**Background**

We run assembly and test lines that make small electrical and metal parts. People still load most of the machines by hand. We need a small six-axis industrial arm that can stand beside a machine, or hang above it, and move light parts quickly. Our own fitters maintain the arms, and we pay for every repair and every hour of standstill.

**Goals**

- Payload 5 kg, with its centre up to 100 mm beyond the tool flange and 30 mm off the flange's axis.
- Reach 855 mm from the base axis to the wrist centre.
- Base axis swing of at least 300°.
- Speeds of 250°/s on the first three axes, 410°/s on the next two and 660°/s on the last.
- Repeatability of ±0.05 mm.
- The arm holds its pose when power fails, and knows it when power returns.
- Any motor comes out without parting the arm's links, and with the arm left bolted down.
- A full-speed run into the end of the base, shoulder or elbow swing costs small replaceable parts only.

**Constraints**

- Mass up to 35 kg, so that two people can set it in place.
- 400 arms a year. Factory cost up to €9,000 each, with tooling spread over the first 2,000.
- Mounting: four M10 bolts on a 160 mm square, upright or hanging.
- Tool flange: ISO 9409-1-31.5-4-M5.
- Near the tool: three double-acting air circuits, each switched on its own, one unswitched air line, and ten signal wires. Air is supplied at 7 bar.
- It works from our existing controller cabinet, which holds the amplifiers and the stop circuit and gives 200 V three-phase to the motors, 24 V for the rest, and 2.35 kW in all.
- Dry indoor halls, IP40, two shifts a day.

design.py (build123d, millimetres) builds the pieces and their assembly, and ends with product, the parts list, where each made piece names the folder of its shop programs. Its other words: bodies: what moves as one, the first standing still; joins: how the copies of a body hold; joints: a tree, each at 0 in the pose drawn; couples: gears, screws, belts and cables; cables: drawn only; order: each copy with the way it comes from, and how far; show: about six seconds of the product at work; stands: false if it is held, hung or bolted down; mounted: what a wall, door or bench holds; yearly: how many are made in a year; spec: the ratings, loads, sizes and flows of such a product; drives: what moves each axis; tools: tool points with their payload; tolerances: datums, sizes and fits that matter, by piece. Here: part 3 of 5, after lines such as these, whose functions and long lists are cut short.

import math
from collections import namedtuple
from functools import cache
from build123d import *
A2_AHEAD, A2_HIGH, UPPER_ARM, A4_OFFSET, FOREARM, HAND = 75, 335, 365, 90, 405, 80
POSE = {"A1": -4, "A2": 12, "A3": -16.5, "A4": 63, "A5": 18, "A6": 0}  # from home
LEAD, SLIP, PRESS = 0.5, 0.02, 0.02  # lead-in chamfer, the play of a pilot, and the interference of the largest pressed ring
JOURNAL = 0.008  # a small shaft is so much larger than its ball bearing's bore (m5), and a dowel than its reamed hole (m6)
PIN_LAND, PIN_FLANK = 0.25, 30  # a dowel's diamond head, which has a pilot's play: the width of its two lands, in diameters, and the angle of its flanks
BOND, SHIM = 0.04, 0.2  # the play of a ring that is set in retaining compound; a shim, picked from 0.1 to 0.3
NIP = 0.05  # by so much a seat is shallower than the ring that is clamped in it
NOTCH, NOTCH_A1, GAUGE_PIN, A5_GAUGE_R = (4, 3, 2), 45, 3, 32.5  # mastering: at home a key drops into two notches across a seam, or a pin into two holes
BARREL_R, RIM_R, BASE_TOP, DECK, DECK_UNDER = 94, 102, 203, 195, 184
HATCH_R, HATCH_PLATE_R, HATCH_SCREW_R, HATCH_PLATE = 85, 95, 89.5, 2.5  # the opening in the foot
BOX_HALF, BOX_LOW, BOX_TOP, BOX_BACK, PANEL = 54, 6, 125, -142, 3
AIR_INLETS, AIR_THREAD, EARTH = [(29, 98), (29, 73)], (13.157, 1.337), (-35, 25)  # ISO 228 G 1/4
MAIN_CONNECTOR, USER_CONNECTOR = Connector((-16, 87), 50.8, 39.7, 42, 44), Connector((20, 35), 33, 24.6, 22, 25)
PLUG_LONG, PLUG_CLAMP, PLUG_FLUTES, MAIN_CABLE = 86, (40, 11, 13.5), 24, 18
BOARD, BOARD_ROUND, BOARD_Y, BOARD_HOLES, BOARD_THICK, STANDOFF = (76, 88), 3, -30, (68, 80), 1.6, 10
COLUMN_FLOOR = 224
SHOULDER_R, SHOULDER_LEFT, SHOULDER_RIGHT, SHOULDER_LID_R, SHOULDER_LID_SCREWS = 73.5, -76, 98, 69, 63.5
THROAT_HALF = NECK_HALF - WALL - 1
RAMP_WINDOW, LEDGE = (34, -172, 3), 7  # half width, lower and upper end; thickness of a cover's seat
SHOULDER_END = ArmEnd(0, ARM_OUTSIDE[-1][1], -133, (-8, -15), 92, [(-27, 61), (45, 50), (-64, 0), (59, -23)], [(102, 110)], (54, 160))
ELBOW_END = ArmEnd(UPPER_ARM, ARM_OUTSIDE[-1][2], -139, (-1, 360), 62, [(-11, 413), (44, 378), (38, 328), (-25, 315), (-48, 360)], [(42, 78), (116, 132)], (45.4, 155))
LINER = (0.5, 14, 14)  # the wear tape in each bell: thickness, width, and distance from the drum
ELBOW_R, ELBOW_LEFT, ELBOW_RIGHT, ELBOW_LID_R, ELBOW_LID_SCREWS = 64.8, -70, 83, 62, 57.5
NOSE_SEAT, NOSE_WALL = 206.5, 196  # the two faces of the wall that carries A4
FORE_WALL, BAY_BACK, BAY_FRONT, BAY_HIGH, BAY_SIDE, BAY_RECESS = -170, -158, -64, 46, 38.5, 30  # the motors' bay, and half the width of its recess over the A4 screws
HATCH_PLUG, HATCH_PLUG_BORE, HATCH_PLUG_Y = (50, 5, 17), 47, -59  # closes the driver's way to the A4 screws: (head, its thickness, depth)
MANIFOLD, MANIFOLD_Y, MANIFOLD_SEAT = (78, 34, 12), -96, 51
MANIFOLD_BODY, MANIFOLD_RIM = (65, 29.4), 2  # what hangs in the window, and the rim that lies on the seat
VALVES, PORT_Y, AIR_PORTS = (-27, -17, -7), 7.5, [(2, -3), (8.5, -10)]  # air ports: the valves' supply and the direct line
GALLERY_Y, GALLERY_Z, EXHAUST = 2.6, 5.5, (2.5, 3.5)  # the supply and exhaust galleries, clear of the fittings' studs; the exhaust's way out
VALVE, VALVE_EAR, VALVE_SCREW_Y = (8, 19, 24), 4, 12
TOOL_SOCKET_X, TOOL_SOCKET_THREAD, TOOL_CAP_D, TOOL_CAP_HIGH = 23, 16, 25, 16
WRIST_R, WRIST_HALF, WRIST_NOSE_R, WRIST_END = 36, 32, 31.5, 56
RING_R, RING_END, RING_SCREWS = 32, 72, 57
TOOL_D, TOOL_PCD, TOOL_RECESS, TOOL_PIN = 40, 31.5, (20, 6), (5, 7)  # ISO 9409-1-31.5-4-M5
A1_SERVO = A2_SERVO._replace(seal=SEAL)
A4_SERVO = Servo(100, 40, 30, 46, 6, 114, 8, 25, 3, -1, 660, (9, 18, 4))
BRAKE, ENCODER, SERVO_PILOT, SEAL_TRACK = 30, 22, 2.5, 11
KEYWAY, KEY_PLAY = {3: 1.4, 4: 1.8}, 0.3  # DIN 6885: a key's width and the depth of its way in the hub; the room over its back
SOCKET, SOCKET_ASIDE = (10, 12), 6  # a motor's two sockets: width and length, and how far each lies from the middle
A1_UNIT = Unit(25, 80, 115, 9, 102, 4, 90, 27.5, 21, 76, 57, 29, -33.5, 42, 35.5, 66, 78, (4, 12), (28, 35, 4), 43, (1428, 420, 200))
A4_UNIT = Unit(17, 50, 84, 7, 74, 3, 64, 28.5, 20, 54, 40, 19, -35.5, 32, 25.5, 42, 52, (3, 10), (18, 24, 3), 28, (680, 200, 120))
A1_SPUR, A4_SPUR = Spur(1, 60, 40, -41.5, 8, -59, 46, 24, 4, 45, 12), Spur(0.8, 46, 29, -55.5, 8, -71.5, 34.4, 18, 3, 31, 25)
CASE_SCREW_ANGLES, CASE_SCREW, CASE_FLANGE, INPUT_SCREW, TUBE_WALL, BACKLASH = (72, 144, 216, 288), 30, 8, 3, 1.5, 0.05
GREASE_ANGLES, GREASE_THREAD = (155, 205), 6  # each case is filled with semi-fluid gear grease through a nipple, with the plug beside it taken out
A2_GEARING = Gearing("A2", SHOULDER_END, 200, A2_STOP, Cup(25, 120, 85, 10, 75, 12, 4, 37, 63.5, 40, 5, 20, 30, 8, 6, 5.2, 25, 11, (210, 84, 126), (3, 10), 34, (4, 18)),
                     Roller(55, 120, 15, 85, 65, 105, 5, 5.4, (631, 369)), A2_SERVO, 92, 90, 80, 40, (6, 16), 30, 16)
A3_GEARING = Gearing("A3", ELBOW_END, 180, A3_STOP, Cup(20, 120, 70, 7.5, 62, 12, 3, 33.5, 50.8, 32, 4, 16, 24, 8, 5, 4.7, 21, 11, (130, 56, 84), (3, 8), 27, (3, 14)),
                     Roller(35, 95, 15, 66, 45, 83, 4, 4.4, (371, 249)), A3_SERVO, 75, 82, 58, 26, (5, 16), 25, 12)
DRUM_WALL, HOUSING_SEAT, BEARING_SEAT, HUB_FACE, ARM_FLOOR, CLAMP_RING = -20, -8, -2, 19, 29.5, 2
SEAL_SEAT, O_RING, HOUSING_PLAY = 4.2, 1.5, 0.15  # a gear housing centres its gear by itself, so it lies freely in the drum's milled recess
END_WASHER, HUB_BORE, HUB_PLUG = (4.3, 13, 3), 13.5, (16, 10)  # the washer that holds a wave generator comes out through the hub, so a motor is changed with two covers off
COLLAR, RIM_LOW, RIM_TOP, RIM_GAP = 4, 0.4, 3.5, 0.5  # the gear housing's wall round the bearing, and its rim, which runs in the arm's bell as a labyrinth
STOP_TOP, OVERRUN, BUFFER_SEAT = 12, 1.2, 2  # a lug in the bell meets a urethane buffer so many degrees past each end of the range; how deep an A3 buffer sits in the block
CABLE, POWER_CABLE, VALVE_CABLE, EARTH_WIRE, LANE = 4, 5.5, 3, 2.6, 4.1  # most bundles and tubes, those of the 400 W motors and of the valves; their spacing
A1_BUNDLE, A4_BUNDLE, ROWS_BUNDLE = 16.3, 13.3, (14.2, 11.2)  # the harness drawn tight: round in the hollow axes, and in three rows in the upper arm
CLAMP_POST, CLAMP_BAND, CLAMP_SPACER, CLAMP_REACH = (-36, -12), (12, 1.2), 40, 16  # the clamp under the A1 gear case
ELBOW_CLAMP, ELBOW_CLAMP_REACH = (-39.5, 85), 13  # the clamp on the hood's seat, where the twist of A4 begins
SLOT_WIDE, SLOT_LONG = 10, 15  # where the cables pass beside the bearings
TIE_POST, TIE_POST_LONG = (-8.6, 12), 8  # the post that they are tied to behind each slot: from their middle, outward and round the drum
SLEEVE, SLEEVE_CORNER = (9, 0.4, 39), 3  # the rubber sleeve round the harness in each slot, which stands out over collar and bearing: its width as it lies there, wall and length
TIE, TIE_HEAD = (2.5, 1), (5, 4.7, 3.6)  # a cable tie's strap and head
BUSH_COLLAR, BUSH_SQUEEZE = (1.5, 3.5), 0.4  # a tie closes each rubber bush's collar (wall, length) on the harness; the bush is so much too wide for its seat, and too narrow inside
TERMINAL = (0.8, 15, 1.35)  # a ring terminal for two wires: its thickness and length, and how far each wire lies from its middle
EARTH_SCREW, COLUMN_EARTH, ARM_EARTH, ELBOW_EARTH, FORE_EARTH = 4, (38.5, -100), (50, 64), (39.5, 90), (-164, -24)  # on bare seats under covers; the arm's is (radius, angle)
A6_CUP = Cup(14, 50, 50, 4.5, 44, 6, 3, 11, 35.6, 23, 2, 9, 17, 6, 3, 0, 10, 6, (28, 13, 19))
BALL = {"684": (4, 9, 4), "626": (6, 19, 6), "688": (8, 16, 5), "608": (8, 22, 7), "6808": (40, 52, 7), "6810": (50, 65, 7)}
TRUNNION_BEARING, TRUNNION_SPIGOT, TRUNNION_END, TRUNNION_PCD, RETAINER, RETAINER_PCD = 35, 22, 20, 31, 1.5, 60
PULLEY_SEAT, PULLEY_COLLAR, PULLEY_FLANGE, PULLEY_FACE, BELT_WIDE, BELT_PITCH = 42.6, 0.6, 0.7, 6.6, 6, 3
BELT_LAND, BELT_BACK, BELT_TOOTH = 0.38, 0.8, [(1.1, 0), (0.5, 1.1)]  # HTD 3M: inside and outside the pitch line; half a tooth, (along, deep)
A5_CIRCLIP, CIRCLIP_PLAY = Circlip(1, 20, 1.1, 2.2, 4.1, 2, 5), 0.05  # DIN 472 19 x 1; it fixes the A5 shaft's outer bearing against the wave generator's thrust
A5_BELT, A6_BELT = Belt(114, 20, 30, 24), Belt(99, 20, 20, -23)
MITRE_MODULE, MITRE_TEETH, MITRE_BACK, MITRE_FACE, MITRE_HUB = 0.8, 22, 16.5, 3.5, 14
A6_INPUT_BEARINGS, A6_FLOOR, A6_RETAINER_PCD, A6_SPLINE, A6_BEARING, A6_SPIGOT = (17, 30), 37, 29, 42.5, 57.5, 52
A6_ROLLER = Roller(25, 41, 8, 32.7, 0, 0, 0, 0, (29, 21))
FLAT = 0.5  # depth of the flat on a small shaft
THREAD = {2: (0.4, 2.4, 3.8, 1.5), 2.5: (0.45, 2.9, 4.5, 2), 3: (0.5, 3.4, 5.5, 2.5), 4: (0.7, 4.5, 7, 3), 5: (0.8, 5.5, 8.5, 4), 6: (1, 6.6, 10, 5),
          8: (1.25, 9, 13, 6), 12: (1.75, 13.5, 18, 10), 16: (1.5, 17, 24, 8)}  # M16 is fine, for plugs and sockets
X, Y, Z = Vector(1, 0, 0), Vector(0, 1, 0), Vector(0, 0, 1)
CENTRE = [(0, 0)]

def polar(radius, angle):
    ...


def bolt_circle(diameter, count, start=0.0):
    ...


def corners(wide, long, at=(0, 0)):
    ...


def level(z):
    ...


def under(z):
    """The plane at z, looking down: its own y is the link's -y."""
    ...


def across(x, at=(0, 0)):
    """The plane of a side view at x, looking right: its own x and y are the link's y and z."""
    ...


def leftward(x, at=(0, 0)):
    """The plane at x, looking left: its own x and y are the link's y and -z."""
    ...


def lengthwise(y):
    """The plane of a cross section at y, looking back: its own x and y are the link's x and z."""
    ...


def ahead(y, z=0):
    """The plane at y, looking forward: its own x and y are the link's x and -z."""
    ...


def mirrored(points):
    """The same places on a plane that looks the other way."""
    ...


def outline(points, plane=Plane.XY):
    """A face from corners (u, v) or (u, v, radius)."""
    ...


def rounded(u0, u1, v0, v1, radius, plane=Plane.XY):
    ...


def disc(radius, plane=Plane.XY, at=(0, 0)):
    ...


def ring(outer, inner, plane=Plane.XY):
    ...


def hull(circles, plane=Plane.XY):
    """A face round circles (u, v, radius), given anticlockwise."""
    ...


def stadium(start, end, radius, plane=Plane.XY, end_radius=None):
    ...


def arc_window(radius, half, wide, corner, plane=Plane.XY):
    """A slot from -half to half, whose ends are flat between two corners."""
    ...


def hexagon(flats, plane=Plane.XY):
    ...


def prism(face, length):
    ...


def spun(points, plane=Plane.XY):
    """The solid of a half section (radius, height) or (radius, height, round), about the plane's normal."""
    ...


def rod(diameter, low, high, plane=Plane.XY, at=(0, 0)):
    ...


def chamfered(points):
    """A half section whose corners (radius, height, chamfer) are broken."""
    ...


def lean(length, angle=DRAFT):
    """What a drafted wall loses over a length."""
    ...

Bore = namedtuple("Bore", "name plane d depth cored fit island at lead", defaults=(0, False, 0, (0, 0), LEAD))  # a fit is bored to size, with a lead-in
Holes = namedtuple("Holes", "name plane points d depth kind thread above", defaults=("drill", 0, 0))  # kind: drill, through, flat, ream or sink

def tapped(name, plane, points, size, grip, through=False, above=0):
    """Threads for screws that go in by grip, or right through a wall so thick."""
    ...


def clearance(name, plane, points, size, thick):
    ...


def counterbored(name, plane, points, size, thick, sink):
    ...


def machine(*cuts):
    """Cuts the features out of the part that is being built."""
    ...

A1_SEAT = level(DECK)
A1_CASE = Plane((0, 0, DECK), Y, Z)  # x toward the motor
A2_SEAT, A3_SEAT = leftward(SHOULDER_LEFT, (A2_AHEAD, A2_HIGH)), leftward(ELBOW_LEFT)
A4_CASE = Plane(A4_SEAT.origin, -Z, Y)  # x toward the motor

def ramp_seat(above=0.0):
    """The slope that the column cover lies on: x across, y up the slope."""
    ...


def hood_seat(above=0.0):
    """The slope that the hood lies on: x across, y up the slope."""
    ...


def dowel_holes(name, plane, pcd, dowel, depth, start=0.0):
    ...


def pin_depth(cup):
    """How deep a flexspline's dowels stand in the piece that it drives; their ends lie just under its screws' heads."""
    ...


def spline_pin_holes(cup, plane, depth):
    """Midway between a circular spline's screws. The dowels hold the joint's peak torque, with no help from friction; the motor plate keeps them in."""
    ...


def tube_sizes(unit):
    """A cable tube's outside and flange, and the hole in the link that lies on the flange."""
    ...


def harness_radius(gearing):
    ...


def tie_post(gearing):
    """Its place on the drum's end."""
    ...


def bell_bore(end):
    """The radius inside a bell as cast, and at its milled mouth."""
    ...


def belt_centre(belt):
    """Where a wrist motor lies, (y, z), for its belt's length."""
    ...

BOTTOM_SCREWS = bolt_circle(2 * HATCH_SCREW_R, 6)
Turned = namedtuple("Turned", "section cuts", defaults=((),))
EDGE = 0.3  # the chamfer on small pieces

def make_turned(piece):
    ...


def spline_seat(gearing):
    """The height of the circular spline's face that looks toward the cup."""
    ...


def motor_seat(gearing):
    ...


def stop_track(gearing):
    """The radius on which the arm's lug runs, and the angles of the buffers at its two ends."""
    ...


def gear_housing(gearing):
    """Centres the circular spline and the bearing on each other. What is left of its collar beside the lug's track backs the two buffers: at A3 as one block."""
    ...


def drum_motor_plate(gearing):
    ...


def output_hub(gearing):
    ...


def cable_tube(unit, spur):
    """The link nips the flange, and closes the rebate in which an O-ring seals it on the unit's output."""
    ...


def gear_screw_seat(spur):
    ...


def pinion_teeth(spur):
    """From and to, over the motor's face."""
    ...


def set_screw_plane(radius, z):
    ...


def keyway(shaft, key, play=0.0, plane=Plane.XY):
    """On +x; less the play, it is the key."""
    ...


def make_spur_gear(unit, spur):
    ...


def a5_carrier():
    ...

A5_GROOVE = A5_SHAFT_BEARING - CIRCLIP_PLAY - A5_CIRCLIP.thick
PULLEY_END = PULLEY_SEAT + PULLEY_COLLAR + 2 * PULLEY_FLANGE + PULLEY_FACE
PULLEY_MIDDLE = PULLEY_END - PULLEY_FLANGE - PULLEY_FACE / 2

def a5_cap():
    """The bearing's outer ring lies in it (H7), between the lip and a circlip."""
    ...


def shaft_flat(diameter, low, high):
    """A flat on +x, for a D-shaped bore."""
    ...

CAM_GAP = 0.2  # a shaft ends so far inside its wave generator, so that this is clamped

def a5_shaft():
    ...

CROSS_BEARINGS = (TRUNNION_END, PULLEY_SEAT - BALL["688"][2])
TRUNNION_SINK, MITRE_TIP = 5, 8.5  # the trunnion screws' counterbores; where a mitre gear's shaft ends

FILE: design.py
def trunnion():
    (_, od, wide), (first, second) = BALL["688"], CROSS_BEARINGS
    spigot, journal, seat = (TRUNNION_SPIGOT - SLIP) / 2, (BALL["6808"][0] + PRESS / 2) / 2, (od - PRESS / 2) / 2
    return Turned(
        [(od / 2 - 1.5, first + wide), (seat, first + wide), (seat, first, EDGE), (spigot, first, LEAD), (spigot, WRIST_HALF), (journal + 1.7, WRIST_HALF, EDGE),
         (journal + 1.7, TRUNNION_BEARING), (journal, TRUNNION_BEARING), (journal, PULLEY_SEAT, LEAD), (seat, PULLEY_SEAT, EDGE), (seat, second), (od / 2 - 1.5, second)],
        counterbored("Trunnion screws", level(PULLEY_SEAT), bolt_circle(TRUNNION_PCD, 4, 45), 3, PULLEY_SEAT - WRIST_HALF, TRUNNION_SINK))


def cross_shaft():
    end, journal, slip = (6 - SLIP) / 2, (BALL["688"][0] + JOURNAL) / 2, (BALL["688"][0] - SLIP) / 2
    return Turned(
        [(0, MITRE_TIP), (end, MITRE_TIP, EDGE), (end, MITRE_BACK + SHIM), (5, MITRE_BACK + SHIM), (5, TRUNNION_END), (journal, TRUNNION_END), (journal, PULLEY_SEAT - LEAD),
         (slip, PULLEY_SEAT), (slip, PULLEY_END, EDGE), (0, PULLEY_END)],
        [shaft_flat(6, MITRE_TIP - 1, MITRE_BACK - 1), shaft_flat(BALL["688"][0], PULLEY_SEAT + 1, PULLEY_END + 1)])


A6_FACE = A6_SPLINE + A6_CUP.wide
A6_BOSS = A6_SPLINE + A6_CUP.length
A6_SPLIT = A6_BEARING + A6_ROLLER.wide
RING_SINK = 2  # the ring's screws stand a little proud


def a6_shaft():
    (bore, _, wide), (first, second) = BALL["608"], A6_INPUT_BEARINGS
    end, journal, seat = (6 - SLIP) / 2, (bore + JOURNAL) / 2, (A6_CUP.shaft - SLIP) / 2
    return Turned(
        [(0, MITRE_TIP), (end, MITRE_TIP, EDGE), (end, MITRE_BACK + SHIM), (journal, MITRE_BACK + SHIM, EDGE), (journal, first + wide), (5.75, first + wide), (5.75, second),
         (journal, second), (journal, A6_SPLINE, EDGE), (seat, A6_SPLINE), (seat, A6_FACE - CAM_GAP, EDGE), (0, A6_FACE - CAM_GAP)],
        [shaft_flat(6, MITRE_TIP - 1, MITRE_BACK - 1), shaft_flat(A6_CUP.shaft, A6_SPLINE, A6_FACE + 1), tapped("End screw", level(A6_FACE - CAM_GAP), CENTRE, 2.5, 5)])


def a6_housing():
    inside, spigot, seat, top = A6_CUP.pitch_d / 2 + 0.9, (A6_SPIGOT - SLIP) / 2, A6_ROLLER.od / 2, A6_SPLIT - NIP
    return Turned(
        [(inside, A6_FACE), (A6_CUP.od / 2, A6_FACE), (A6_CUP.od / 2, A6_FACE - 2.5, EDGE), (spigot, A6_FACE - 2.5, EDGE), (spigot, WRIST_END), (RING_R, WRIST_END, LEAD),
         (RING_R, top), (seat, top, EDGE), (seat, A6_BEARING), (inside, A6_BEARING)],
        [clearance("Ring screws", level(top), bolt_circle(RING_SCREWS, 8, 22.5), 3, top - WRIST_END),
         tapped("Circular spline screws", under(A6_FACE), bolt_circle(A6_CUP.pcd, A6_CUP.screws), 3, 5.5)])


def a6_cap():
    lip, mouth = A6_ROLLER.pitch / 2 + 1.5, TOOL_D / 2 + 0.5
    return Turned(
        [(lip, A6_SPLIT), (RING_R, A6_SPLIT), (RING_R, RING_END, 0.4), (mouth, RING_END, LEAD), (mouth, A6_SPLIT + 2), (lip, A6_SPLIT + 2)],
        [*counterbored("Ring screws", level(RING_END), bolt_circle(RING_SCREWS, 8, 22.5), 3, RING_END - A6_SPLIT, RING_SINK),
         Holes("Mastering pin, in line with the tool pin", level(RING_END), [(0, -(mouth + RING_R) / 2)], GAUGE_PIN, 4, "ream")])


def clamp_disc():
    nose, pilot, rim = (A6_CUP.bore - SLIP) / 2, (10 - SLIP) / 2, A6_ROLLER.pitch / 2 - 1.5
    return Turned(
        [(0, A6_BOSS - 2), (nose, A6_BOSS - 2, EDGE), (nose, A6_BOSS), (rim, A6_BOSS, EDGE), (rim, A6_BEARING), (pilot, A6_BEARING), (pilot, A6_BEARING + 2, EDGE),
         (0, A6_BEARING + 2)],
        [clearance("Flange screws", level(A6_BEARING), bolt_circle(A6_CUP.boss_pcd, A6_CUP.boss_screws, 22.5), 3, A6_BEARING - A6_BOSS)])


def tool_flange():
    """ISO 9409-1-31.5-4-M5."""
    journal, shoulder, (recess, deep) = (A6_ROLLER.bore - SLIP / 2) / 2, A6_ROLLER.pitch / 2 - 1.5, TOOL_RECESS
    spigot, back = (TOOL_D - SLIP) / 2, A6_BEARING + NIP
    return Turned(
        [(0, back), (journal, back, EDGE), (journal, A6_SPLIT), (shoulder, A6_SPLIT), (shoulder, A6_SPLIT + 2.5), (spigot, A6_SPLIT + 2.5, EDGE),
         (spigot, HAND, LEAD), (recess / 2, HAND, LEAD), (recess / 2, HAND - deep), (0, HAND - deep)],
        [tapped("Tool screws", level(HAND), bolt_circle(TOOL_PCD, 4, 45), 5, 6.8),
         Holes("Tool pin", level(HAND), [(0, -TOOL_PCD / 2)], *TOOL_PIN, "ream"),
         Bore("Pilot of the clamp disc", under(back), 10, 3, fit=True),
         tapped("Flange screws", under(back), bolt_circle(A6_CUP.boss_pcd, A6_CUP.boss_screws, -22.5), 3, 6)])


def make_a2_gear_housing():
    return make_turned(gear_housing(A2_GEARING))


def make_a3_gear_housing():
    return make_turned(gear_housing(A3_GEARING))


def make_a2_motor_plate():
    return make_turned(drum_motor_plate(A2_GEARING))


def make_a3_motor_plate():
    return make_turned(drum_motor_plate(A3_GEARING))


def make_a2_hub():
    return make_turned(output_hub(A2_GEARING))


def make_a3_hub():
    return make_turned(output_hub(A3_GEARING))


def make_a1_cable_tube():
    return make_turned(cable_tube(A1_UNIT, A1_SPUR))


def make_a4_cable_tube():
    return make_turned(cable_tube(A4_UNIT, A4_SPUR))


def make_a1_gear():
    return make_spur_gear(A1_UNIT, A1_SPUR)


def make_a4_gear():
    return make_spur_gear(A4_UNIT, A4_SPUR)


def make_a5_carrier():
    return make_turned(a5_carrier())


def make_a5_cap():
    with BuildPart() as cap:
        add(make_turned(a5_cap()))
        extrude(disc(A5_CIRCLIP.groove / 2, level(A5_GROOVE)), A5_CIRCLIP.slot, mode=Mode.SUBTRACT)
    return cap.part


def make_a5_shaft():
    return make_turned(a5_shaft())


def make_trunnion():
    return make_turned(trunnion())


def make_cross_shaft():
    return make_turned(cross_shaft())


def make_a6_shaft():
    return make_turned(a6_shaft())


def make_a6_housing():
    return make_turned(a6_housing())


def make_a6_cap():
    return make_turned(a6_cap())


def make_clamp_disc():
    return make_turned(clamp_disc())


def make_tool_flange():
    return make_turned(tool_flange())


# ---------------------------------------------------------------- milled pieces


def spur_centres(spur):
    return spur.module * (spur.teeth + spur.pinion) / 2


def case_screws(unit):
    return [polar(unit.rear_pcd / 2, angle) for angle in CASE_SCREW_ANGLES]


def case_sink(unit, spur):
    return -unit.depth - spur.motor - CASE_SCREW + 1.5 * unit.screw


def case_outlines(servo, spur):
    """Round the motor's flange, and round the two gears."""
    apart, corner = spur_centres(spur), servo.side / 8
    edge = servo.side / 2 - corner
    return (hull([(0, 0, spur.case), (apart + edge, -edge, corner), (apart + edge, edge, corner)]),
            stadium((0, 0), (apart, 0), spur.case, end_radius=spur.module * (spur.pinion / 2 + 1) + 2.7))


def case_floor(spur):
    return spur.low - INPUT_SCREW - 1.5


def grease_ports(unit):
    return [polar((unit.tube_seal[1] + unit.rear_pilot) / 4, angle) for angle in GREASE_ANGLES]


def motor_o_ring(servo):
    return servo.pilot + 3


def case_cuts(unit, servo, spur):
    """The case closes on the unit with flange sealant, on the motor with an O-ring, and on the cable tube with a lip seal."""
    top, back, at = level(-unit.depth), under(spur.motor), (spur_centres(spur), 0)
    floor, room, (tube, seal, wide) = case_floor(spur), spur.module * (spur.pinion + 2) + 1.4, unit.tube_seal
    return [
        Bore("Gear room, and pilot on the unit", top, unit.rear_pilot, -unit.depth - floor, fit=True),
        Bore("Seat of the tube's seal", level(floor), seal, wide, fit=True),
        Bore("Way for the cable tube", level(floor - wide), tube + 0.6, floor - wide - spur.motor + 0.5),
        Bore("Pinion room", back, room, servo.shaft_length + 1.5, at=at),
        Bore("Pilot of the motor", back, servo.pilot, SERVO_PILOT + 0.5, room, True, at=at),
        Bore("Groove for the O-ring", back, motor_o_ring(servo) + 4.4, 0.8 * O_RING, island=motor_o_ring(servo), at=at),
        tapped("Grease ports", back, grease_ports(unit), GREASE_THREAD, 6)._replace(depth=floor - spur.motor + 0.5),
        *counterbored("Case screws", back, case_screws(unit), unit.screw, -unit.depth - spur.motor, case_sink(unit, spur)),
        tapped("Motor screws", back, [(at[0] + u, v) for u, v in bolt_circle(servo.pcd, 4, 45)], 4, 8),
        *[tapped("Post of the harness clamp", back, [CLAMP_POST[::-1]], 4, 6)] * (unit is A1_UNIT),
    ]


def make_gear_case(unit, servo, spur):
    flange, body = case_outlines(servo, spur)
    with BuildPart() as case:
        extrude(level(spur.motor) * flange, CASE_FLANGE)
        extrude(level(spur.motor) * body, -unit.depth - spur.motor)
        machine(*case_cuts(unit, servo, spur))
    return case.part


def make_a1_gear_case():
    return make_gear_case(A1_UNIT, A1_SERVO, A1_SPUR)


def make_a4_gear_case():
    return make_gear_case(A4_UNIT, A4_SERVO, A4_SPUR)


MANIFOLD_SCREWS = corners(MANIFOLD[0] - 6.5, MANIFOLD[1] - 7)
VALVE_SCREWS = [(x, side * VALVE_SCREW_Y) for x in VALVES for side in (1, -1)]
GALLERY, GALLERIES = Plane((-MANIFOLD_BODY[0] / 2, 0, GALLERY_Z), Y, -X), [(way * GALLERY_Y, 0) for way in (1, -1)]

def manifold_cuts():
    thick = MANIFOLD[2]
    top, outlets = level(thick), [(x, side * PORT_Y) for x in VALVES for side in (1, -1)]
    return [
        clearance("Manifold screws", top, MANIFOLD_SCREWS, 3, MANIFOLD_RIM),
        Holes("Working ports", top, outlets, 2, thick, "through"),
        tapped("Outlets", top, outlets, 5, 3.5),
        tapped("Direct line", top, AIR_PORTS[1:], 5, thick, through=True),
        tapped("Tool socket", top, [(TOOL_SOCKET_X, 0)], TOOL_SOCKET_THREAD, thick, through=True),
        tapped("Exhaust", top, [EXHAUST], 5, 3.5)._replace(depth=thick - GALLERY_Z + 2),
        tapped("Supply", under(0), mirrored(AIR_PORTS[:1]), 5, 3.5)._replace(depth=GALLERY_Z + 2),
        Holes("Pressure and exhaust ports", under(0), [(x, y) for x in VALVES for y, _ in GALLERIES], 2, GALLERY_Z),
        tapped("Valve screws", under(0), VALVE_SCREWS, 2, 4),
        tapped("Galleries", GALLERY, GALLERIES, 4, 3)._replace(depth=MANIFOLD_BODY[0] / 2 + AIR_PORTS[0][0] - 1),
    ]


def make_manifold():
    with BuildPart() as block:
        with BuildSketch(level(MANIFOLD[2])):
            RectangleRounded(*MANIFOLD[:2], 3)
        extrude(amount=-MANIFOLD_RIM)
        with BuildSketch():
            RectangleRounded(*MANIFOLD_BODY, 3)
        extrude(amount=MANIFOLD[2])
        machine(*manifold_cuts())
    return block.part


# ---------------------------------------------------------------- bought parts


@cache
def make_screw(standard, size, length):
    """ISO 4762 cap, ISO 7380 button, ISO 10642 countersunk or ISO 4026 set screw; all go in with threadlocker, and plugs with sealant.

    The cap screws are 12.9. In steel, M3, M4, M5 and M6 are drawn to 2, 4.5, 9 and 15 N m; in or on aluminium, to 60 % of that.
    On the ABS covers, M3 and M4 are drawn to 0.2 and 0.4 N m only, and their threadlocker is a cyanoacrylate one, which doesn't crack the plastic.
    """
    r, head, key = size / 2, THREAD[size][2] / 2, THREAD[size][3]
    shank = [(r, -length + 0.1 * size), (0.8 * r, -length), (0, -length)]
    top, key, section = {
        "ISO4762": (size, key, [(head - 0.08 * size, size), (head, 0.92 * size), (head, 0), (r, 0)]),
        "ISO7380": (0.55 * size, 0.64 * size, [(0.42 * size, 0.55 * size), (0.76 * size, 0.36 * size), (0.95 * size, 0.08 * size), (0.95 * size, 0), (r, 0)]),
        "ISO10642": (0, 0.64 * size, [(1.12 * size, 0), (r, -0.62 * size)]),
        "ISO4026": (0, size / 2, [(r, 0)]),
    }[standard]
    with BuildPart() as screw:
        add(spun([(0, top), *section, *shank]))
        extrude(hexagon(key, level(top)), -0.45 * size, mode=Mode.SUBTRACT)
    return screw.part


def make_washer(bore, outside, thick):
    with BuildPart() as washer:
        extrude(ring(outside / 2, bore / 2), thick)
    return washer.part


def make_circlip(clip):
    """Sprung into its groove; it thins toward the two lugs."""
    outside, reach = clip.groove / 2, (clip.groove - clip.lug) / 2
    eyes = [polar(reach, 270 + side * math.degrees(math.asin((clip.gap / 2 + clip.hole) / reach))) for side in (1, -1)]
    with BuildPart() as circlip:
        with BuildSketch():
            Circle(outside)
            add(disc(outside - 0.8 * clip.wide, at=(0, -0.2 * clip.wide)), mode=Mode.SUBTRACT)
            with Locations(eyes):
                Circle(clip.lug / 2)
                Circle(clip.hole / 2, mode=Mode.SUBTRACT)
            add(rounded(-clip.gap / 2, clip.gap / 2, -outside, 0, 0), mode=Mode.SUBTRACT)
            Circle(outside, mode=Mode.INTERSECT)
        extrude(amount=clip.thick)
    return circlip.part


def make_nut(size, flats, thick):
    with BuildPart() as nut:
        extrude(hexagon(flats), thick)
        Hole(size / 2)
    return nut.part


def make_dowel(diameter, length, shank):
    """A diamond pin. Its round shank is driven into a reamed hole wet with retaining compound; its head bears on two lands, which face along y."""
    r, head, land = (diameter + JOURNAL) / 2, (diameter - SLIP) / 2, PIN_LAND * diameter / 2
    reach = math.sqrt(head**2 - land**2) + land / math.tan(math.radians(PIN_FLANK))
    wide = lean(reach, PIN_FLANK)
    with BuildPart() as pin:
        add(spun(chamfered([(0, 0), (r, 0, EDGE), (r, shank), (head, shank), (head, length, EDGE), (0, length)])))
        with BuildSketch(level(shank)):
            Circle(diameter)
            add(outline([(wide, 0), (0, reach), (-wide, 0), (0, -reach)]), mode=Mode.SUBTRACT)
        extrude(amount=length, mode=Mode.SUBTRACT)
    return pin.part


def make_inner_ring(name):
    bore, outside, wide = BALL[name]
    return make_washer(bore, bore + 0.32 * (outside - bore), wide)


def make_outer_ring(name):
    bore, outside, wide = BALL[name]
    inside = (bore + 0.32 * (outside - bore) + 0.4) / 2
    return make_turned(Turned([(inside, 0), (outside / 2, 0, EDGE), (outside / 2, wide, EDGE), (inside, wide)]))


def make_roller_outer_ring(bearing):
    track, middle, half = bearing.pitch / 2 + 0.25, bearing.wide / 2, 0.28 * bearing.wide
    holes = [Holes("", level(bearing.wide), bolt_circle(bearing.outer_pcd, 8, 22.5), d, deep, "flat")
             for d, deep in ((bearing.screw + 0.5, bearing.wide), (1.5 * bearing.screw + 2, bearing.sink))] if bearing.screw else []
    return make_turned(Turned([(track, 0), (bearing.od / 2, 0, 0.6), (bearing.od / 2, bearing.wide, 0.6), (track, bearing.wide), (track, middle + half),
                               (track + half, middle), (track, middle - half)], holes))


def make_roller_inner_ring(bearing):
    """The row of crossed rollers is drawn as a ridge on this ring"""
    track, middle, half = bearing.pitch / 2, bearing.wide / 2, 0.28 * bearing.wide
    holes = [Holes("", level(bearing.wide), bolt_circle(bearing.inner_pcd, 8), bearing.screw, bearing.wide, "flat")] if bearing.screw else []
    return make_turned(Turned([(bearing.bore / 2, 0, 0.6), (track - 0.25, 0), (track - 0.25, middle - half), (track, middle - half), (track + half, middle),
                               (track, middle + half), (track - 0.25, middle + half), (track - 0.25, bearing.wide), (bearing.bore / 2, bearing.wide, 0.6)], holes))


def make_shaft_seal(shaft, outside, wide):
    """Its lip looks along z, toward the grease."""
    section = [(0.26, 0), (1, 0, EDGE), (1, 1, EDGE), (0.74, 1), (0.74, 0.28), (0.36, 0.28), (0.44, 0.8), (0.28, 0.95), (0, 0.72), (0.24, 0.28)]
    return make_turned(Turned([((shaft + u * (outside - shaft)) / 2, v * wide, *edge) for u, v, *edge in section]))


def make_o_ring(bore):
    with BuildPart() as o_ring:
        Torus((bore + O_RING) / 2, O_RING / 2)
    return o_ring.part


def make_grease_nipple():
    with BuildPart() as nipple:
        extrude(hexagon(7), 3)
        add(spun([(0, -5.5), (GREASE_THREAD / 2, -5.5), (GREASE_THREAD / 2, 3), (2.2, 4), (2.2, 6), (3.25, 7.5), (3.25, 8.5), (2.2, 10.5), (0, 10.5)]))
    return nipple.part


def make_buffer(diameter, length, edge):
    """A solid urethane bumper with a rounded end."""
    with BuildPart() as buffer:
        add(spun([(0, 0), (diameter / 2, 0), (diameter / 2, length, edge), (0, length)]))
    return buffer.part


def make_liner(end):
    outside = 2 * bell_bore(end)[0] - BOND
    return make_washer(outside - 2 * LINER[0], outside, LINER[1])


def socket_mouth(servo, encoder):
    """The mouth of a motor's power or encoder socket."""
    middle = ENCODER / 2 - servo.length if encoder else ENCODER + SOCKET[1] / 2 + 1 - servo.length
    return Vector(0.57 * servo.side, SOCKET_ASIDE * (1 if encoder else -1), middle + servo.opens * SOCKET[1] / 2)


def motor_socket(servo, encoder):
    """A keyed socket on a motor's side."""
    mouth, (wide, long), high = socket_mouth(servo, encoder), SOCKET, 0.14 * servo.side
    plane = Plane(mouth, X, Z * -servo.opens)
    block = prism(rounded(-high / 2 - 5, high / 2 - 0.1, -wide / 2, wide / 2, 0.5, plane), long)
    a, b = high / 2 - 0.6, wide / 2 - 0.6
    return block.cut(prism(outline([(-a, -b), (a - 0.8, -b), (a, 0.8 - b), (a, b), (-a, b)], plane), 4))


def rotor_sizes(servo):
    """The magnets' diameter, and where they begin and end."""
    return 0.45 * servo.side, BRAKE + ENCODER + 6 - servo.length, -servo.flange - 4


def make_servo_stator(servo):
    back, (magnets, low, high) = BRAKE + ENCODER - servo.length, rotor_sizes(servo)
    with BuildPart() as stator:
        with BuildSketch():
            RectangleRounded(servo.side, servo.side, servo.side / 12)
            with PolarLocations(servo.pcd / 2, 4, 45):
                Circle(THREAD[4][1] / 2, mode=Mode.SUBTRACT)
        extrude(amount=-servo.flange)
        with BuildSketch(level(-servo.flange)):
            Rectangle(servo.side, servo.side)
            Rectangle(servo.pcd - 8, servo.pcd - 8, rotation=45, mode=Mode.INTERSECT)
        extrude(amount=back + servo.flange)
        add(spun(chamfered([(0, 0), (servo.pilot / 2, 0), (servo.pilot / 2, SERVO_PILOT, EDGE), (0, SERVO_PILOT)])))
        add([rod(magnets + 0.8, low - 0.5, high + 0.5), rod(servo.side / 4 + 0.1, back, SERVO_PILOT)], mode=Mode.SUBTRACT)
        if servo.seal:
            add(rod(servo.seal[1], SERVO_PILOT - servo.seal[2], SERVO_PILOT), mode=Mode.SUBTRACT)
    return stator.part


def make_servo_rotor(servo):
    """The shaft has a key or a flat; the 60 flange's also has a seal track, and a thread in its end."""
    magnets, low, high = rotor_sizes(servo)
    r, end = servo.shaft / 2, servo.shaft_length
    with BuildPart() as rotor:
        add([rod(magnets, low, high), rod(servo.side / 4 - 1, 8 - servo.length, SEAL_TRACK if servo.side == 60 else SERVO_PILOT)])
        add(spun(chamfered([(0, 0), (r, 0), (r, end, EDGE), (0, end)])))
        if servo.key:
            extrude(keyway(servo.shaft, servo.key, KEY_PLAY, level(SEAL_TRACK - 1)), end - SEAL_TRACK)
        else:
            machine(shaft_flat(servo.shaft, 4.5, end + 1))
        if servo.side == 60:
            add(rod(4, end - 10, end), mode=Mode.SUBTRACT)
    return rotor.part


def make_servo_brake(servo):
    back = ENCODER - servo.length
    with BuildPart() as brake:
        add([rod(servo.side - 2, back, back + BRAKE), motor_socket(servo, False)])
        Hole(servo.side / 8)
    return brake.part


def make_servo_encoder(servo):
    r, back = servo.side / 2 - 1, -servo.length
    with BuildPart() as encoder:
        add([spun([(0, back), (r, back, 3), (r, back + ENCODER), (0, back + ENCODER)]), motor_socket(servo, True)])
        add(rod(servo.side / 4, back + 7, back + ENCODER), mode=Mode.SUBTRACT)
    return encoder.part


def make_unit_housing(unit):
    body, hole, top, pilot = unit.body / 2, unit.bore / 2 + 3.45, unit.output - 5.5, unit.rear_pilot / 2
    return make_turned(Turned(
        [(hole, -unit.depth - 2), (pilot, -unit.depth - 2, EDGE), (pilot, -unit.depth), (body, -unit.depth, 0.8), (body, 0), (unit.flange / 2, 0), (unit.flange / 2, unit.thick),
         (body, unit.thick), (body, top, 0.8), (unit.output_d / 2 + 0.45, top), (unit.output_d / 2 + 0.45, 2), (hole, 2)],
        [Holes("", level(unit.thick), bolt_circle(unit.pcd, 12), THREAD[unit.screw][1], unit.thick, "flat")]
        + [Holes("", under(-unit.depth), case_screws(unit), unit.screw, 2 * unit.screw, "flat")]))


def make_unit_output(unit):
    hole, rim = unit.bore / 2 + 3.45, unit.output_d / 2
    return make_turned(Turned([(hole, 2.3), (rim, 2.3, LEAD), (rim, unit.output, LEAD), (hole, unit.output)],
                              [Holes("", level(unit.output), bolt_circle(unit.output_pcd, 12, 15), unit.screw, 2.5 * unit.screw, "flat"),
                               dowel_holes("", level(unit.output), unit.output_pcd, unit.dowel, unit.dowel[1] / 2)]))


def make_unit_input(unit):
    end, collar, shaft = unit.input_end, -unit.depth - 2.4, unit.bore / 2 + 3
    return make_turned(Turned(
        [(unit.bore / 2, end), (unit.input_d / 2, end, EDGE), (unit.input_d / 2, collar), (shaft, collar), (shaft, unit.output - 1), (unit.bore / 2, unit.output - 1)],
        [Holes("", under(end), bolt_circle(unit.input_pcd, 6), INPUT_SCREW, 2 * INPUT_SCREW, "flat")]))


def make_circular_spline(cup):
    """The fine teeth of a strain wave gear are drawn as smooth faces"""
    inside = 0.501 * cup.pitch_d
    pins = [spline_pin_holes(cup, level(cup.wide), cup.wide)] if cup.spline_pin else []
    return make_turned(Turned([(inside, 0), (cup.od / 2, 0, LEAD), (cup.od / 2, cup.wide, LEAD), (inside, cup.wide)],
                              [Holes("", level(cup.wide), bolt_circle(cup.pcd, cup.screws), THREAD[cup.screw][1], cup.wide, "flat"), *pins]))


def cup_bottom(cup):
    return cup.proud + cup.wide - cup.length


def make_flexspline(cup):
    r, t, boss, low = 0.4965 * cup.pitch_d, 0.012 * cup.pitch_d, cup.boss / 2, cup_bottom(cup)
    pins = [dowel_holes("", level(low + cup.boss_thick), cup.pin_pcd, cup.pin, cup.boss_thick)] if cup.pin else []
    return make_turned(Turned(
        [(cup.bore / 2, low, LEAD), (boss, low), (boss, low + t / 2), (r - 4 * t, low + t / 2), (r - t / 2, low + 4 * t), (r - t / 2, -t), (r, 0), (r, cup.wide - 0.1),
         (r - 1.5 * t, cup.wide - 0.1), (r - 1.5 * t, low + 4.5 * t), (r - 4.5 * t, low + 1.5 * t), (boss, low + 1.5 * t), (boss, low + cup.boss_thick),
         (cup.bore / 2, low + cup.boss_thick)],
        [Holes("", level(low + cup.boss_thick), bolt_circle(cup.boss_pcd, cup.boss_screws, -22.5), THREAD[cup.boss_screw][1], cup.boss_thick, "flat"), *pins]))


def d_bore(diameter, low, high):
    """A bore with a flat on +x, which drives the flat of its shaft."""
    flat = rounded(-diameter, diameter / 2 - FLAT + SLIP / 2, -diameter, diameter, 0, level(low))
    return rod(diameter, low, high).intersect(prism(flat, high - low)).solid()


def make_wave_generator(cup, key=0):
    """The cam in its thin ball bearing; the ellipse, a few tenths, isn't drawn"""
    rim, balls, gap, top, long = 0.475 * cup.pitch_d, 0.41 * cup.pitch_d, 0.028 * cup.pitch_d, cup.wide - 0.3, cup.wide + cup.proud
    with BuildPart() as cam:
        add([rod(2 * rim, 0, top), rod(cup.hub, 0, long)])
        extrude(ring(balls + gap, balls - gap, level(top)), -cup.wide / 4, mode=Mode.SUBTRACT)
        add([rod(cup.shaft, 0, long), prism(keyway(cup.shaft, key), long)] if key else d_bore(cup.shaft, 0, long), mode=Mode.SUBTRACT)
    return cam.part


def pitch_radius(teeth):
    return teeth * BELT_PITCH / (2 * math.pi)


def make_pulley(teeth, bore):
    """Flanged, HTD 3M, with a groove, the flat of its bore and its set screw on +x."""
    tip, face = pitch_radius(teeth) - BELT_LAND, PULLEY_SEAT + PULLEY_COLLAR + PULLEY_FLANGE
    groove = [(tip - 1.15 * deep, way * (along + 0.06)) for way in (-1, 1) for along, deep in BELT_TOOTH[::-way]]
    with BuildPart() as pulley:
        extrude(outline([polar(r, 360 * k / teeth + math.degrees(u / tip)) for k in range(teeth) for r, u in groove], level(face)), PULLEY_FACE)
        add([rod(2 * tip + 3.4, z, z + PULLEY_FLANGE) for z in (face - PULLEY_FLANGE, face + PULLEY_FACE)] + [rod(bore + 2, PULLEY_SEAT, face)])
        add([rod(bore, PULLEY_SEAT, face), d_bore(bore, face, PULLEY_END), rod(3, 0, tip + 1, set_screw_plane(0, PULLEY_MIDDLE))], mode=Mode.SUBTRACT)
    return pulley.part


def belt_run(belt):
    """The pulleys' radii and distance, the runs' slope in radians, and their length."""
    small, large, apart = pitch_radius(belt.driver), pitch_radius(belt.driven), math.hypot(*belt_centre(belt))
    slope = math.asin((large - small) / apart)
    return small, large, apart, slope, apart * math.cos(slope)


def make_belt(belt):
    """Round the motor's pulley at the origin and the driven one on +x; a tooth lies where the upper run leaves the first."""
    small, large, apart, slope, run = belt_run(belt)

    def spot(s, out):
        for centre, radius, start, wrap in ((apart, large, math.pi / 2 + slope, math.pi + 2 * slope), (0, small, -math.pi / 2 - slope, math.pi - 2 * slope)):
            if s < run + radius * wrap or not centre:
                angle = math.degrees(start - max(s - run, 0) / radius)
                return tuple(Vector(centre, 0) + Vector(*polar(radius + out, angle)) + Vector(*polar(max(run - s, 0), angle + 90)))[:2]
            s -= run + radius * wrap

    tooth, loop = [(way * along, -BELT_LAND - deep) for way in (-1, 1) for along, deep in BELT_TOOTH[::-way]], belt.teeth * BELT_PITCH
    with BuildPart() as band:
        with BuildSketch(level(PULLEY_MIDDLE - BELT_WIDE / 2)):
            add(stadium((0, 0), (apart, 0), small + BELT_BACK, end_radius=large + BELT_BACK))
            add(outline([spot((k * BELT_PITCH + u) % loop, out) for k in range(belt.teeth) for u, out in tooth]), mode=Mode.SUBTRACT)
        extrude(amount=BELT_WIDE)
    return band.part


def pulley_turns(belt):
    """How far the two pulleys are turned from the line between them, to take the belt's teeth."""
    _, large, _, slope, run = belt_run(belt)
    top = 90 + math.degrees(slope)
    return top, top - math.degrees(-run % BELT_PITCH / large)


@cache
def make_mitre_gear():
    """Its cone's apex is the origin; a tooth, the flat of its bore and the set screw lie on +x."""
    radius = MITRE_MODULE * MITRE_TEETH / 2
    shrink, slant = 1 - MITRE_FACE / (radius * math.sqrt(2)), math.sqrt(0.5)

    def heel(high, angle=0.0):  # a point of the back cone, so high over the pitch circle
        return Vector(*polar(radius + high * slant, angle), radius - high * slant)

    flank = [(-1.4, 0.9), (0, 0.73), (0.5, 0.54), (1, 0.3)]  # (height, half thickness) in modules
    root = heel(-1.25 * MITRE_MODULE)
    with BuildPart() as gear:
        add(spun([(0, root.Z * shrink), (root.X * shrink, root.Z * shrink), (root.X, root.Z), (MITRE_HUB / 2, root.Z + 0.9), (MITRE_HUB / 2, MITRE_BACK), (0, MITRE_BACK)]))
        section = [heel(h * MITRE_MODULE) + Y * way * t * MITRE_MODULE for way in (1, -1) for h, t in flank[::way]]
        tooth = Solid.make_loft([Wire.make_polygon([p * f for p in section]) for f in (shrink + 0.005, 0.995)], ruled=True)
        with PolarLocations(0, MITRE_TEETH):
            add(tooth)
        add([d_bore(6, 0, MITRE_BACK), rod(6, MITRE_BACK - 1.3, MITRE_BACK), rod(3, 0, MITRE_HUB, set_screw_plane(0, MITRE_BACK - 3))], mode=Mode.SUBTRACT)
    return gear.part


def make_panel_socket(connector):
    """Square flange on the panel at z = 0, threaded shell in front, contacts behind."""
    with BuildPart() as socket:
        with BuildSketch():
            RectangleRounded(connector.flange, connector.flange, 4)
            with Locations(*corners(connector.holes, connector.holes)):
                Circle(THREAD[3][1] / 2, mode=Mode.SUBTRACT)
        extrude(amount=3)
        add([rod(connector.thread, 0, 18), rod(connector.shell, -12, 0)])
        add(rod(connector.thread - 6, 8, 18), mode=Mode.SUBTRACT)
        extrude(rounded(-1.5, 1.5, 0, connector.thread / 2 - 2.5, 0, level(8)), 1)
    return socket.part


PLUG_SADDLE, PLUG_SCREWS = ahead(PLUG_CLAMP[1] / 2, PLUG_LONG - PLUG_CLAMP[2] / 2), [(side * (PLUG_CLAMP[0] / 2 - 4.8), 0) for side in (1, -1)]


def make_main_plug():
    """Fluted coupling nut, back shell and cable clamp."""
    r, end, cable, (wide, thick, long) = MAIN_CONNECTOR.thread / 2, PLUG_LONG, MAIN_CABLE / 2, PLUG_CLAMP
    steps = [(3, 0.14), (0, 0.15), (0, 0.28), (1, 0.28), (1, 0.44), (-2.5, 0.46), (-2.5, 0.58), (-5, 0.66), (-5, 0.76)]  # (over the thread, along the shell)
    shell = [(r + over, 18 + along * (end - 18)) for over, along in steps]
    with BuildPart() as plug:
        add(spun([(r, 7), (r + 3, 7), *shell, (cable + 3, end - long), (cable + 3, end), (0, end), (0, 18), (r, 18)]))
        extrude(rounded(-wide / 2, wide / 2, -thick / 2, thick / 2, 2, level(end - long)), long)
        add([rod(4, 9, 30, at=spot) for spot in bolt_circle(2 * r + 8.6, PLUG_FLUTES)], mode=Mode.SUBTRACT)
        add([rod(2 * cable + 0.4, 24, end), *(rod(3, -thick, 0, PLUG_SADDLE, spot) for spot in PLUG_SCREWS)], mode=Mode.SUBTRACT)
    return plug.part


def make_air_inlet():
    """A bulkhead union: G 1/4 outside, a 4 mm tube inside."""
    with BuildPart() as union:
        extrude(hexagon(17), 14)
        add(rod(14, -13, 0))
        add([rod(AIR_THREAD[0], 3, 14), rod(3, -13, 3), rod(4.2, -13, -3)], mode=Mode.SUBTRACT)
    return union.part


def make_air_fitting():
    """Push-in, M5 to a 4 mm tube."""
    with BuildPart() as fitting:
        extrude(hexagon(8), 4)
        add([rod(5, -3.5, 0), rod(7.8, 4, 14)])
        add([rod(2.5, -3.5, 14), rod(4.2, 3, 14)], mode=Mode.SUBTRACT)
    return fitting.part


def make_valve():
    """Supply, exhaust and two working ports in its foot."""
    wide, long, high = VALVE
    with BuildPart() as valve:
        extrude(rounded(-wide / 2, wide / 2, -VALVE_SCREW_Y - 2.4, VALVE_SCREW_Y + 2.4, 1), VALVE_EAR)
        extrude(rounded(-wide / 2, wide / 2, -long / 2, long / 2, 1), high)
        add([rod(THREAD[2][1], 0, VALVE_EAR, at=(0, side * VALVE_SCREW_Y)) for side in (1, -1)], mode=Mode.SUBTRACT)
        add([rod(2, 0, 6, at=(0, y)) for y in (-PORT_Y, -GALLERY_Y, GALLERY_Y, PORT_Y)], mode=Mode.SUBTRACT)
    return valve.part


def make_silencer():
    """A slotted M5 plug of sintered bronze; its pores are drawn as one bore"""
    with BuildPart() as plug:
        add(rod(5, -3.5, 0))
        Hole(1.25)
        Box(6, 0.8, 2, mode=Mode.SUBTRACT)
    return plug.part


def make_tool_socket():
    with BuildPart() as socket:
        extrude(hexagon(18), 3)
        add([rod(TOOL_SOCKET_THREAD, -MANIFOLD[2], 0), rod(13, -MANIFOLD[2] - 8, 0), rod(18, 3, 12)])
        add(rod(14, 5, 12), mode=Mode.SUBTRACT)
    return socket.part


def make_tool_cap():
    r = TOOL_CAP_D / 2
    return make_turned(Turned([(9, 4), (r - 1.5, 4), (r - 1.5, TOOL_CAP_HIGH - 4), (r, TOOL_CAP_HIGH - 4), (r, TOOL_CAP_HIGH, 0.8), (0, TOOL_CAP_HIGH), (0, 12), (9, 12)]))


def make_spacer(size, length):
    """Hexagonal, with a stud under it and a thread in its end."""
    with BuildPart() as spacer:
        extrude(hexagon(THREAD[size][2]), length)
        add(rod(size, -6, 0))
        add(rod(size, length - 2 * size, length), mode=Mode.SUBTRACT)
    return spacer.part


def make_hub_plug():
    """DIN 906; its taper of 1 in 16 isn't drawn"""
    size, length = HUB_PLUG
    with BuildPart() as plug:
        add(rod(size, -length, 0))
        extrude(hexagon(THREAD[size][3]), -length / 2, mode=Mode.SUBTRACT)
    return plug.part


def make_hatch_plug():
    """A rubber blanking plug, whose four ribs press 0.6 into the cored bore."""
    (head, thick, deep), rib = HATCH_PLUG, HATCH_PLUG_BORE / 2 + 0.6
    ribs = [(rib - 1.2 * out, z - 3.7 * k) for k in range(4, 0, -1) for out, z in ((1, -0.8), (0, 0.3), (0, 1.2), (1, 1.2))]
    with BuildPart() as plug:
        add(spun([(0, 0), (rib - 4.2, 0), (rib - 4.2, -deep), (rib - 1.2, -deep), *ribs, (rib - 1.2, 0), (head / 2, 0), (head / 2, thick, 2), (0, thick)]))
    return plug.part


def make_cable_tie(circles, head, along):
    """Closed round circles (u, v, radius), given anticlockwise; its head stands at head, and is longest at the angle along."""
    wide, thick = TIE
    with BuildPart() as tie:
        extrude(hull([(u, v, r + thick) for u, v, r in circles]), wide / 2, both=True)
        with Locations(Pos(*head) * Rot(0, 0, along)):
            Box(TIE_HEAD[0], TIE_HEAD[2], TIE_HEAD[1])
        extrude(hull(circles), wide, both=True, mode=Mode.SUBTRACT)
    return tie.part


def make_slot_sleeve(gearing):
    """As it lies in the curved slot; the harness's middle under the tie is the origin."""
    (wide, wall, long), radius = SLEEVE, harness_radius(gearing)
    half, end = math.degrees(SLOT_LONG / 2 / radius), Plane((-radius, 0, TIE[0]))
    with BuildPart() as sleeve:
        extrude(arc_window(radius, half, wide, SLEEVE_CORNER, end), long, -Z)
        extrude(arc_window(radius, half, wide - 2 * wall, SLEEVE_CORNER - wall, end), long, -Z, mode=Mode.SUBTRACT)
    return sleeve.part


def make_drum_tie():
    """Round the sleeve, whose middle is the origin, and the post beside it."""
    r, end = SLEEVE[0] / 2, SLOT_LONG / 2
    return make_cable_tie([(0, 0, r), (-0.5, end, r), (*TIE_POST, 3.15), (-0.5, -end, r)], (0, -end - r - TIE_HEAD[2] / 2), 0)


def make_arm_tie():
    """Round the harness and the web that it lies on; y points out of the web's face, which is y = 0."""
    half, r, deep = ROWS_BUNDLE[0] / 2, CABLE / 2, LEDGE + ROWS_BUNDLE[1] + 0.2
    circles = [(half - 0.5, -0.5, 0.5), (0.5 - half, -0.5, 0.5), (r - half, r - deep, r), (half - r, r - deep, r)]
    return make_cable_tie(circles, (-4, TIE_HEAD[2] / 2), 0)


def bush_collar(bundle):
    return (bundle - BUSH_SQUEEZE) / 2 + BUSH_COLLAR[0]


def make_bush(unit, bundle, long):
    """Slit, to go round the harness; its collar stands on z = 0."""
    bore, outside, collar = (bundle - BUSH_SQUEEZE) / 2, (tube_sizes(unit)[2] + BUSH_SQUEEZE) / 2, bush_collar(bundle)
    return make_turned(Turned([(bore, -long, 1), (outside, -long, LEAD), (outside, 0), (collar, 0), (collar, BUSH_COLLAR[1]), (bore, BUSH_COLLAR[1], LEAD)]))


def make_bush_tie(bundle):
    collar = bush_collar(bundle)
    with BuildPart() as tie:
        extrude(disc(collar + TIE[1]), TIE[0] / 2, both=True)
        with Locations((collar + TIE_HEAD[2] / 2, 0, (TIE_HEAD[1] - TIE[0]) / 2)):
            Box(TIE_HEAD[2], TIE_HEAD[0], TIE_HEAD[1])
        Hole(collar - BUSH_SQUEEZE / 2)
    return tie.part


def clamp_middle(bundle, reach):
    return -reach, 0, CLAMP_BAND[1] + (bundle - BUSH_SQUEEZE) / 2


def make_harness_clamp(bundle, reach):
    """A P-clip whose eye is the origin; the harness runs along y, at x = -reach."""
    (wide, thick), (x, _, z) = CLAMP_BAND, clamp_middle(bundle, reach)
    with BuildPart() as clip:
        with BuildSketch(lengthwise(wide / 2)):
            add([disc(z, at=(x, z)), rounded(x, wide / 2, 0, thick, 0)])
            add(disc(z - thick, at=(x, z)), mode=Mode.SUBTRACT)
        extrude(amount=wide)
        add(rod(THREAD[4][1], 0, thick), mode=Mode.SUBTRACT)
    return clip.part


def make_ring_terminal(size):
    """Its barrel, along x, takes the wire that comes and the wire that goes on."""
    thick, long, aside = TERMINAL
    with BuildPart() as terminal:
        extrude(stadium((0, 0), (long / 2, 0), 0.95 * size, end_radius=2), thick)
        extrude(stadium((-aside, 2), (aside, 2), 2, across(long)), -long / 2)
        extrude(stadium((-aside, 2), (aside, 2), EARTH_WIRE / 2 + 0.05, across(long)), 2 - long / 2, mode=Mode.SUBTRACT)
        add(rod(size + 0.3, 0, thick), mode=Mode.SUBTRACT)
    return terminal.part


# ---------------------------------------------------------------- where everything stands


def at(frame, plane):
    return frame * plane.location


def turned(frame, angle):
    return frame * Rot(0, 0, angle)


def up(frame, height):
    return frame * Pos(0, 0, height)


def down(frame, height=0.0):
    """At that height, looking the other way."""
    return at(frame, under(height))


BASE = Location()
COLUMN = Rot(0, 0, POSE["A1"])
UPPER = COLUMN * Pos(0, A2_AHEAD, A2_HIGH) * Rot(POSE["A2"], 0, 0)
ELBOW = UPPER * Pos(0, 0, UPPER_ARM) * Rot(POSE["A3"], 0, 0)
FORE = ELBOW * Pos(0, FOREARM, A4_OFFSET) * Rot(0, POSE["A4"], 0)
WRIST = FORE * Rot(POSE["A5"], 0, 0)
FLANGE = WRIST * Rot(0, POSE["A6"], 0)

PANEL_BACK, PANEL_FRONT = down(at(BASE, lengthwise(BOX_BACK))), at(BASE, lengthwise(BOX_BACK - PANEL))
BOARD_SEAT = Pos(0, BOARD_Y, HATCH_PLATE + STANDOFF)

CLAMP_EYE = turned(down(Pos(*CLAMP_POST, DECK + A1_SPUR.motor - CLAMP_SPACER)), 90)
MAIN_PLUG = PANEL_FRONT * Pos(*MAIN_CONNECTOR.at)

# A1 and A4: the unit's seat, its output, the motor's face, and the rotor, whose pinion has a gap toward the gear
A1, A1_OUT = at(BASE, A1_CASE), at(COLUMN, A1_SEAT)
A4, A4_OUT = at(ELBOW, A4_CASE), at(FORE, ahead(NOSE_SEAT - FOREARM))
A1_MOTOR, A4_MOTOR = (turned(seat * Pos(spur_centres(spur), 0, spur.motor), 180) for seat, spur in ((A1, A1_SPUR), (A4, A4_SPUR)))
A1_ROTOR, A4_ROTOR = turned(A1_MOTOR, 180 / A1_SPUR.pinion), turned(A4_MOTOR, 180 / A4_SPUR.pinion)

# A2 and A3: the drum's end, the same on the upper arm, and the motor's face
A2, A2_OUT = at(COLUMN, A2_SEAT), at(UPPER, leftward(SHOULDER_LEFT))
A3, A3_OUT = at(ELBOW, A3_SEAT), at(UPPER, leftward(ELBOW_LEFT, (0, UPPER_ARM)))
A2_MOTOR, A3_MOTOR = turned(up(A2, motor_seat(A2_GEARING)), 180), turned(up(A3, motor_seat(A3_GEARING)), 180)

# The harness's ties: the inner faces of the drums' walls, where the cables come through, and the webs under the upper arm's covers
DRUM_FACES = {"A2": (A2, A2_GEARING, SHOULDER_LEFT + THROAT_HALF), "A3": (A3, A3_GEARING, DRUM_WALL)}
TIE_POSTS = {axis: down(seat * Pos(*tie_post(gearing)), wall) for axis, (seat, gearing, wall) in DRUM_FACES.items()}
DRUM_TIES = {axis: down(turned(seat, -gearing.slot) * Pos(harness_radius(gearing), 0), wall - 2.5) for axis, (seat, gearing, wall) in DRUM_FACES.items()}
ARM_TIES = [UPPER * Pos(end.seat, 0, end.z) * Rot(end.tie[1], 0, 0) * Plane((0, end.tie[0], 0), Y, Z).location for end in (SHOULDER_END, ELBOW_END)]

# The two ends of each stretch that twists: a clamp on the link that stands, and a bush in the link that turns
ELBOW_EYE = at(ELBOW, hood_seat(CLAMP_BAND[1])) * Pos(*ELBOW_CLAMP) * Rot(0, 180, 0)
A1_BUSH, A4_BUSH = up(COLUMN, COLUMN_FLOOR), at(FORE, ahead(FORE_WALL))

# The earth terminals: on the connector plate, and on each casting that the motors' wires pass
EARTH_LUG = turned(PANEL_BACK * Pos(*mirrored([EARTH])[0]), -60)
LUGS = {
    "Column": ("column", turned(at(COLUMN, ramp_seat()) * Pos(*COLUMN_EARTH), 180)),
    "Arm": ("upper arm", turned(at(UPPER, leftward(SHOULDER_END.seat, polar(*ARM_EARTH))), -ARM_EARTH[1] - 100)),
    "Elbow": ("elbow", turned(at(ELBOW, hood_seat()) * Pos(*ELBOW_EARTH), 180)),
    "Forearm": ("forearm", turned(at(FORE, across(BAY_SIDE, FORE_EARTH)), 50)),
}

# A5 and A6: the two sides of the forearm and of the wrist, the belts, and the shafts as the belts' teeth turn them
RIGHT, LEFT, WRIST_RIGHT, WRIST_LEFT = at(FORE, across(0)), at(FORE, leftward(0)), at(WRIST, across(0)), at(WRIST, leftward(0))
A6, A6_OUT = at(WRIST, ahead(0)), at(FLANGE, ahead(0))
A5_CENTRE, A6_CENTRE = belt_centre(A5_BELT), mirrored([belt_centre(A6_BELT)])[0]
A5_LINE, A6_LINE = (math.degrees(math.atan2(-v, -u)) for u, v in (A5_CENTRE, A6_CENTRE))
A5_MOTOR, A6_MOTOR = turned(RIGHT * Pos(*A5_CENTRE, BAY_SIDE), 180), turned(LEFT * Pos(*A6_CENTRE, BAY_SIDE), 180)
A5_DRIVER, A6_DRIVER = turned(RIGHT * Pos(*A5_CENTRE), A5_LINE + pulley_turns(A5_BELT)[0]), turned(LEFT * Pos(*A6_CENTRE), A6_LINE + pulley_turns(A6_BELT)[0])
CROSS_TURN = A6_LINE + pulley_turns(A6_BELT)[1]
A5_INPUT, A6_CROSS = turned(RIGHT, A5_LINE + pulley_turns(A5_BELT)[1]), turned(LEFT, CROSS_TURN)
A6_INPUT = turned(A6, 180 - CROSS_TURN - POSE["A5"] + 180 / MITRE_TEETH)
TOP = FORE * Pos(0, MANIFOLD_Y, MANIFOLD_SEAT + MANIFOLD_RIM - MANIFOLD[2])


def pin_pair(face, pcd, dowel, shank, start=0.0):
    """Two dowels in a face, with their lands facing round the joint: the pilot centres the mate, and they only take the turn."""
    return [(turned(face, start + angle) * Pos(pcd / 2, 0, -shank), make_dowel(*dowel, shank)) for angle in (0, 180)]


def output_dowels(out, unit):
    return pin_pair(up(out, unit.output), unit.output_pcd, unit.dowel, unit.dowel[1] / 2)


def arm_dowels(out, gearing):
    return pin_pair(up(out, HUB_FACE), gearing.bearing.inner_pcd, gearing.dowel, HUB_FACE - (ARM_FLOOR - gearing.dowel[1] - 0.3), 22.5)


def cup_dowels(flexspline, cup):
    return pin_pair(up(flexspline, cup_bottom(cup)), cup.pin_pcd, cup.pin, pin_depth(cup))


def spline_dowels(seat, gearing):
    cup = gearing.cup
    return pin_pair(down(seat, spline_seat(gearing)), cup.pcd, cup.spline_pin, cup.spline_pin[1] / 2, 180 / cup.screws)


def stop_buffers(seat, gearing):
    radius, *ends = stop_track(gearing)
    return [(seat * Pos(*polar(radius, angle), RIM_TOP), make_buffer(gearing.stop.buffer - BOND, STOP_TOP - RIM_TOP, LEAD)) for angle in ends]


Screws = namedtuple("Screws", "body seat points size length standard", defaults=("ISO4762",))


def set_screw(body, shaft, z, tip, size, length):
    return Screws(body, at(shaft, set_screw_plane(tip + length, z)), CENTRE, size, length, "ISO4026")


def spur_screws(axis, bodies, unit, servo, spur, seat, out, motor, rotor, floor):
    fixed, moving = bodies
    tip = servo.shaft / 2 + KEYWAY[servo.key] - KEY_PLAY
    return {
        f"{axis} gear screw": Screws(f"{axis} input", down(seat, gear_screw_seat(spur)), bolt_circle(unit.input_pcd, 6), INPUT_SCREW, spur.screw),
        f"{axis} unit screw": Screws(fixed, up(seat, unit.thick), bolt_circle(unit.pcd, 12), unit.screw, 16 if unit.screw == 4 else 14),
        f"{axis} pinion set screw": set_screw(f"{axis} motor", rotor, pinion_teeth(spur)[0] - 3, tip, spur.set_screw, round(spur.pinion_hub / 2 - tip)),
        f"{axis} motor screw": Screws(fixed, down(motor, -servo.flange), bolt_circle(servo.pcd, 4, 45), 4, 16 if servo.side == 60 else 12),
        f"{axis} case screw": Screws(fixed, down(seat, spur.motor + case_sink(unit, spur)), case_screws(unit), unit.screw, CASE_SCREW),
        f"{axis} grease plug": Screws(fixed, down(seat, spur.motor), grease_ports(unit)[1:], GREASE_THREAD, 6, "ISO4026"),
        f"{axis} output screw": Screws(moving, up(out, floor), bolt_circle(unit.output_pcd, 12, 15), unit.screw, 16 if unit.screw == 4 else 14),
    }


def drum_screws(axis, body, gearing, seat, out, motor):
    cup, bearing, servo = gearing.cup, gearing.bearing, gearing.servo
    return {
        f"{axis} spline screw": Screws(body, down(seat, motor_seat(gearing) + cup.screw + 0.5), bolt_circle(cup.pcd, cup.screws), cup.screw, gearing.spline_screw),
        f"{axis} motor screw": Screws(body, down(motor, -servo.flange), bolt_circle(servo.pcd, 4, 45), 4, 16),
        f"{axis} shaft screw": Screws(f"{axis} motor", up(seat, spline_seat(gearing) + END_WASHER[2]), CENTRE, 4, 10),
        f"{axis} flexspline screw": Screws("upper arm", down(out, BEARING_SEAT - cup.boss_thick), bolt_circle(cup.boss_pcd, cup.boss_screws, 22.5), cup.boss_screw,
                                           gearing.boss_screw),
        f"{axis} bearing screw": Screws(body, up(seat, BEARING_SEAT + bearing.wide - bearing.sink), bolt_circle(bearing.outer_pcd, 8, 22.5), bearing.screw, 25),
        f"{axis} arm screw": Screws("upper arm", up(out, ARM_FLOOR + CLAMP_RING), bolt_circle(bearing.inner_pcd, 8), bearing.screw, 30),
    }


SCREWS = {
    "Bottom plate screw": Screws("base", down(BASE), BOTTOM_SCREWS, 3, 8, "ISO10642"),
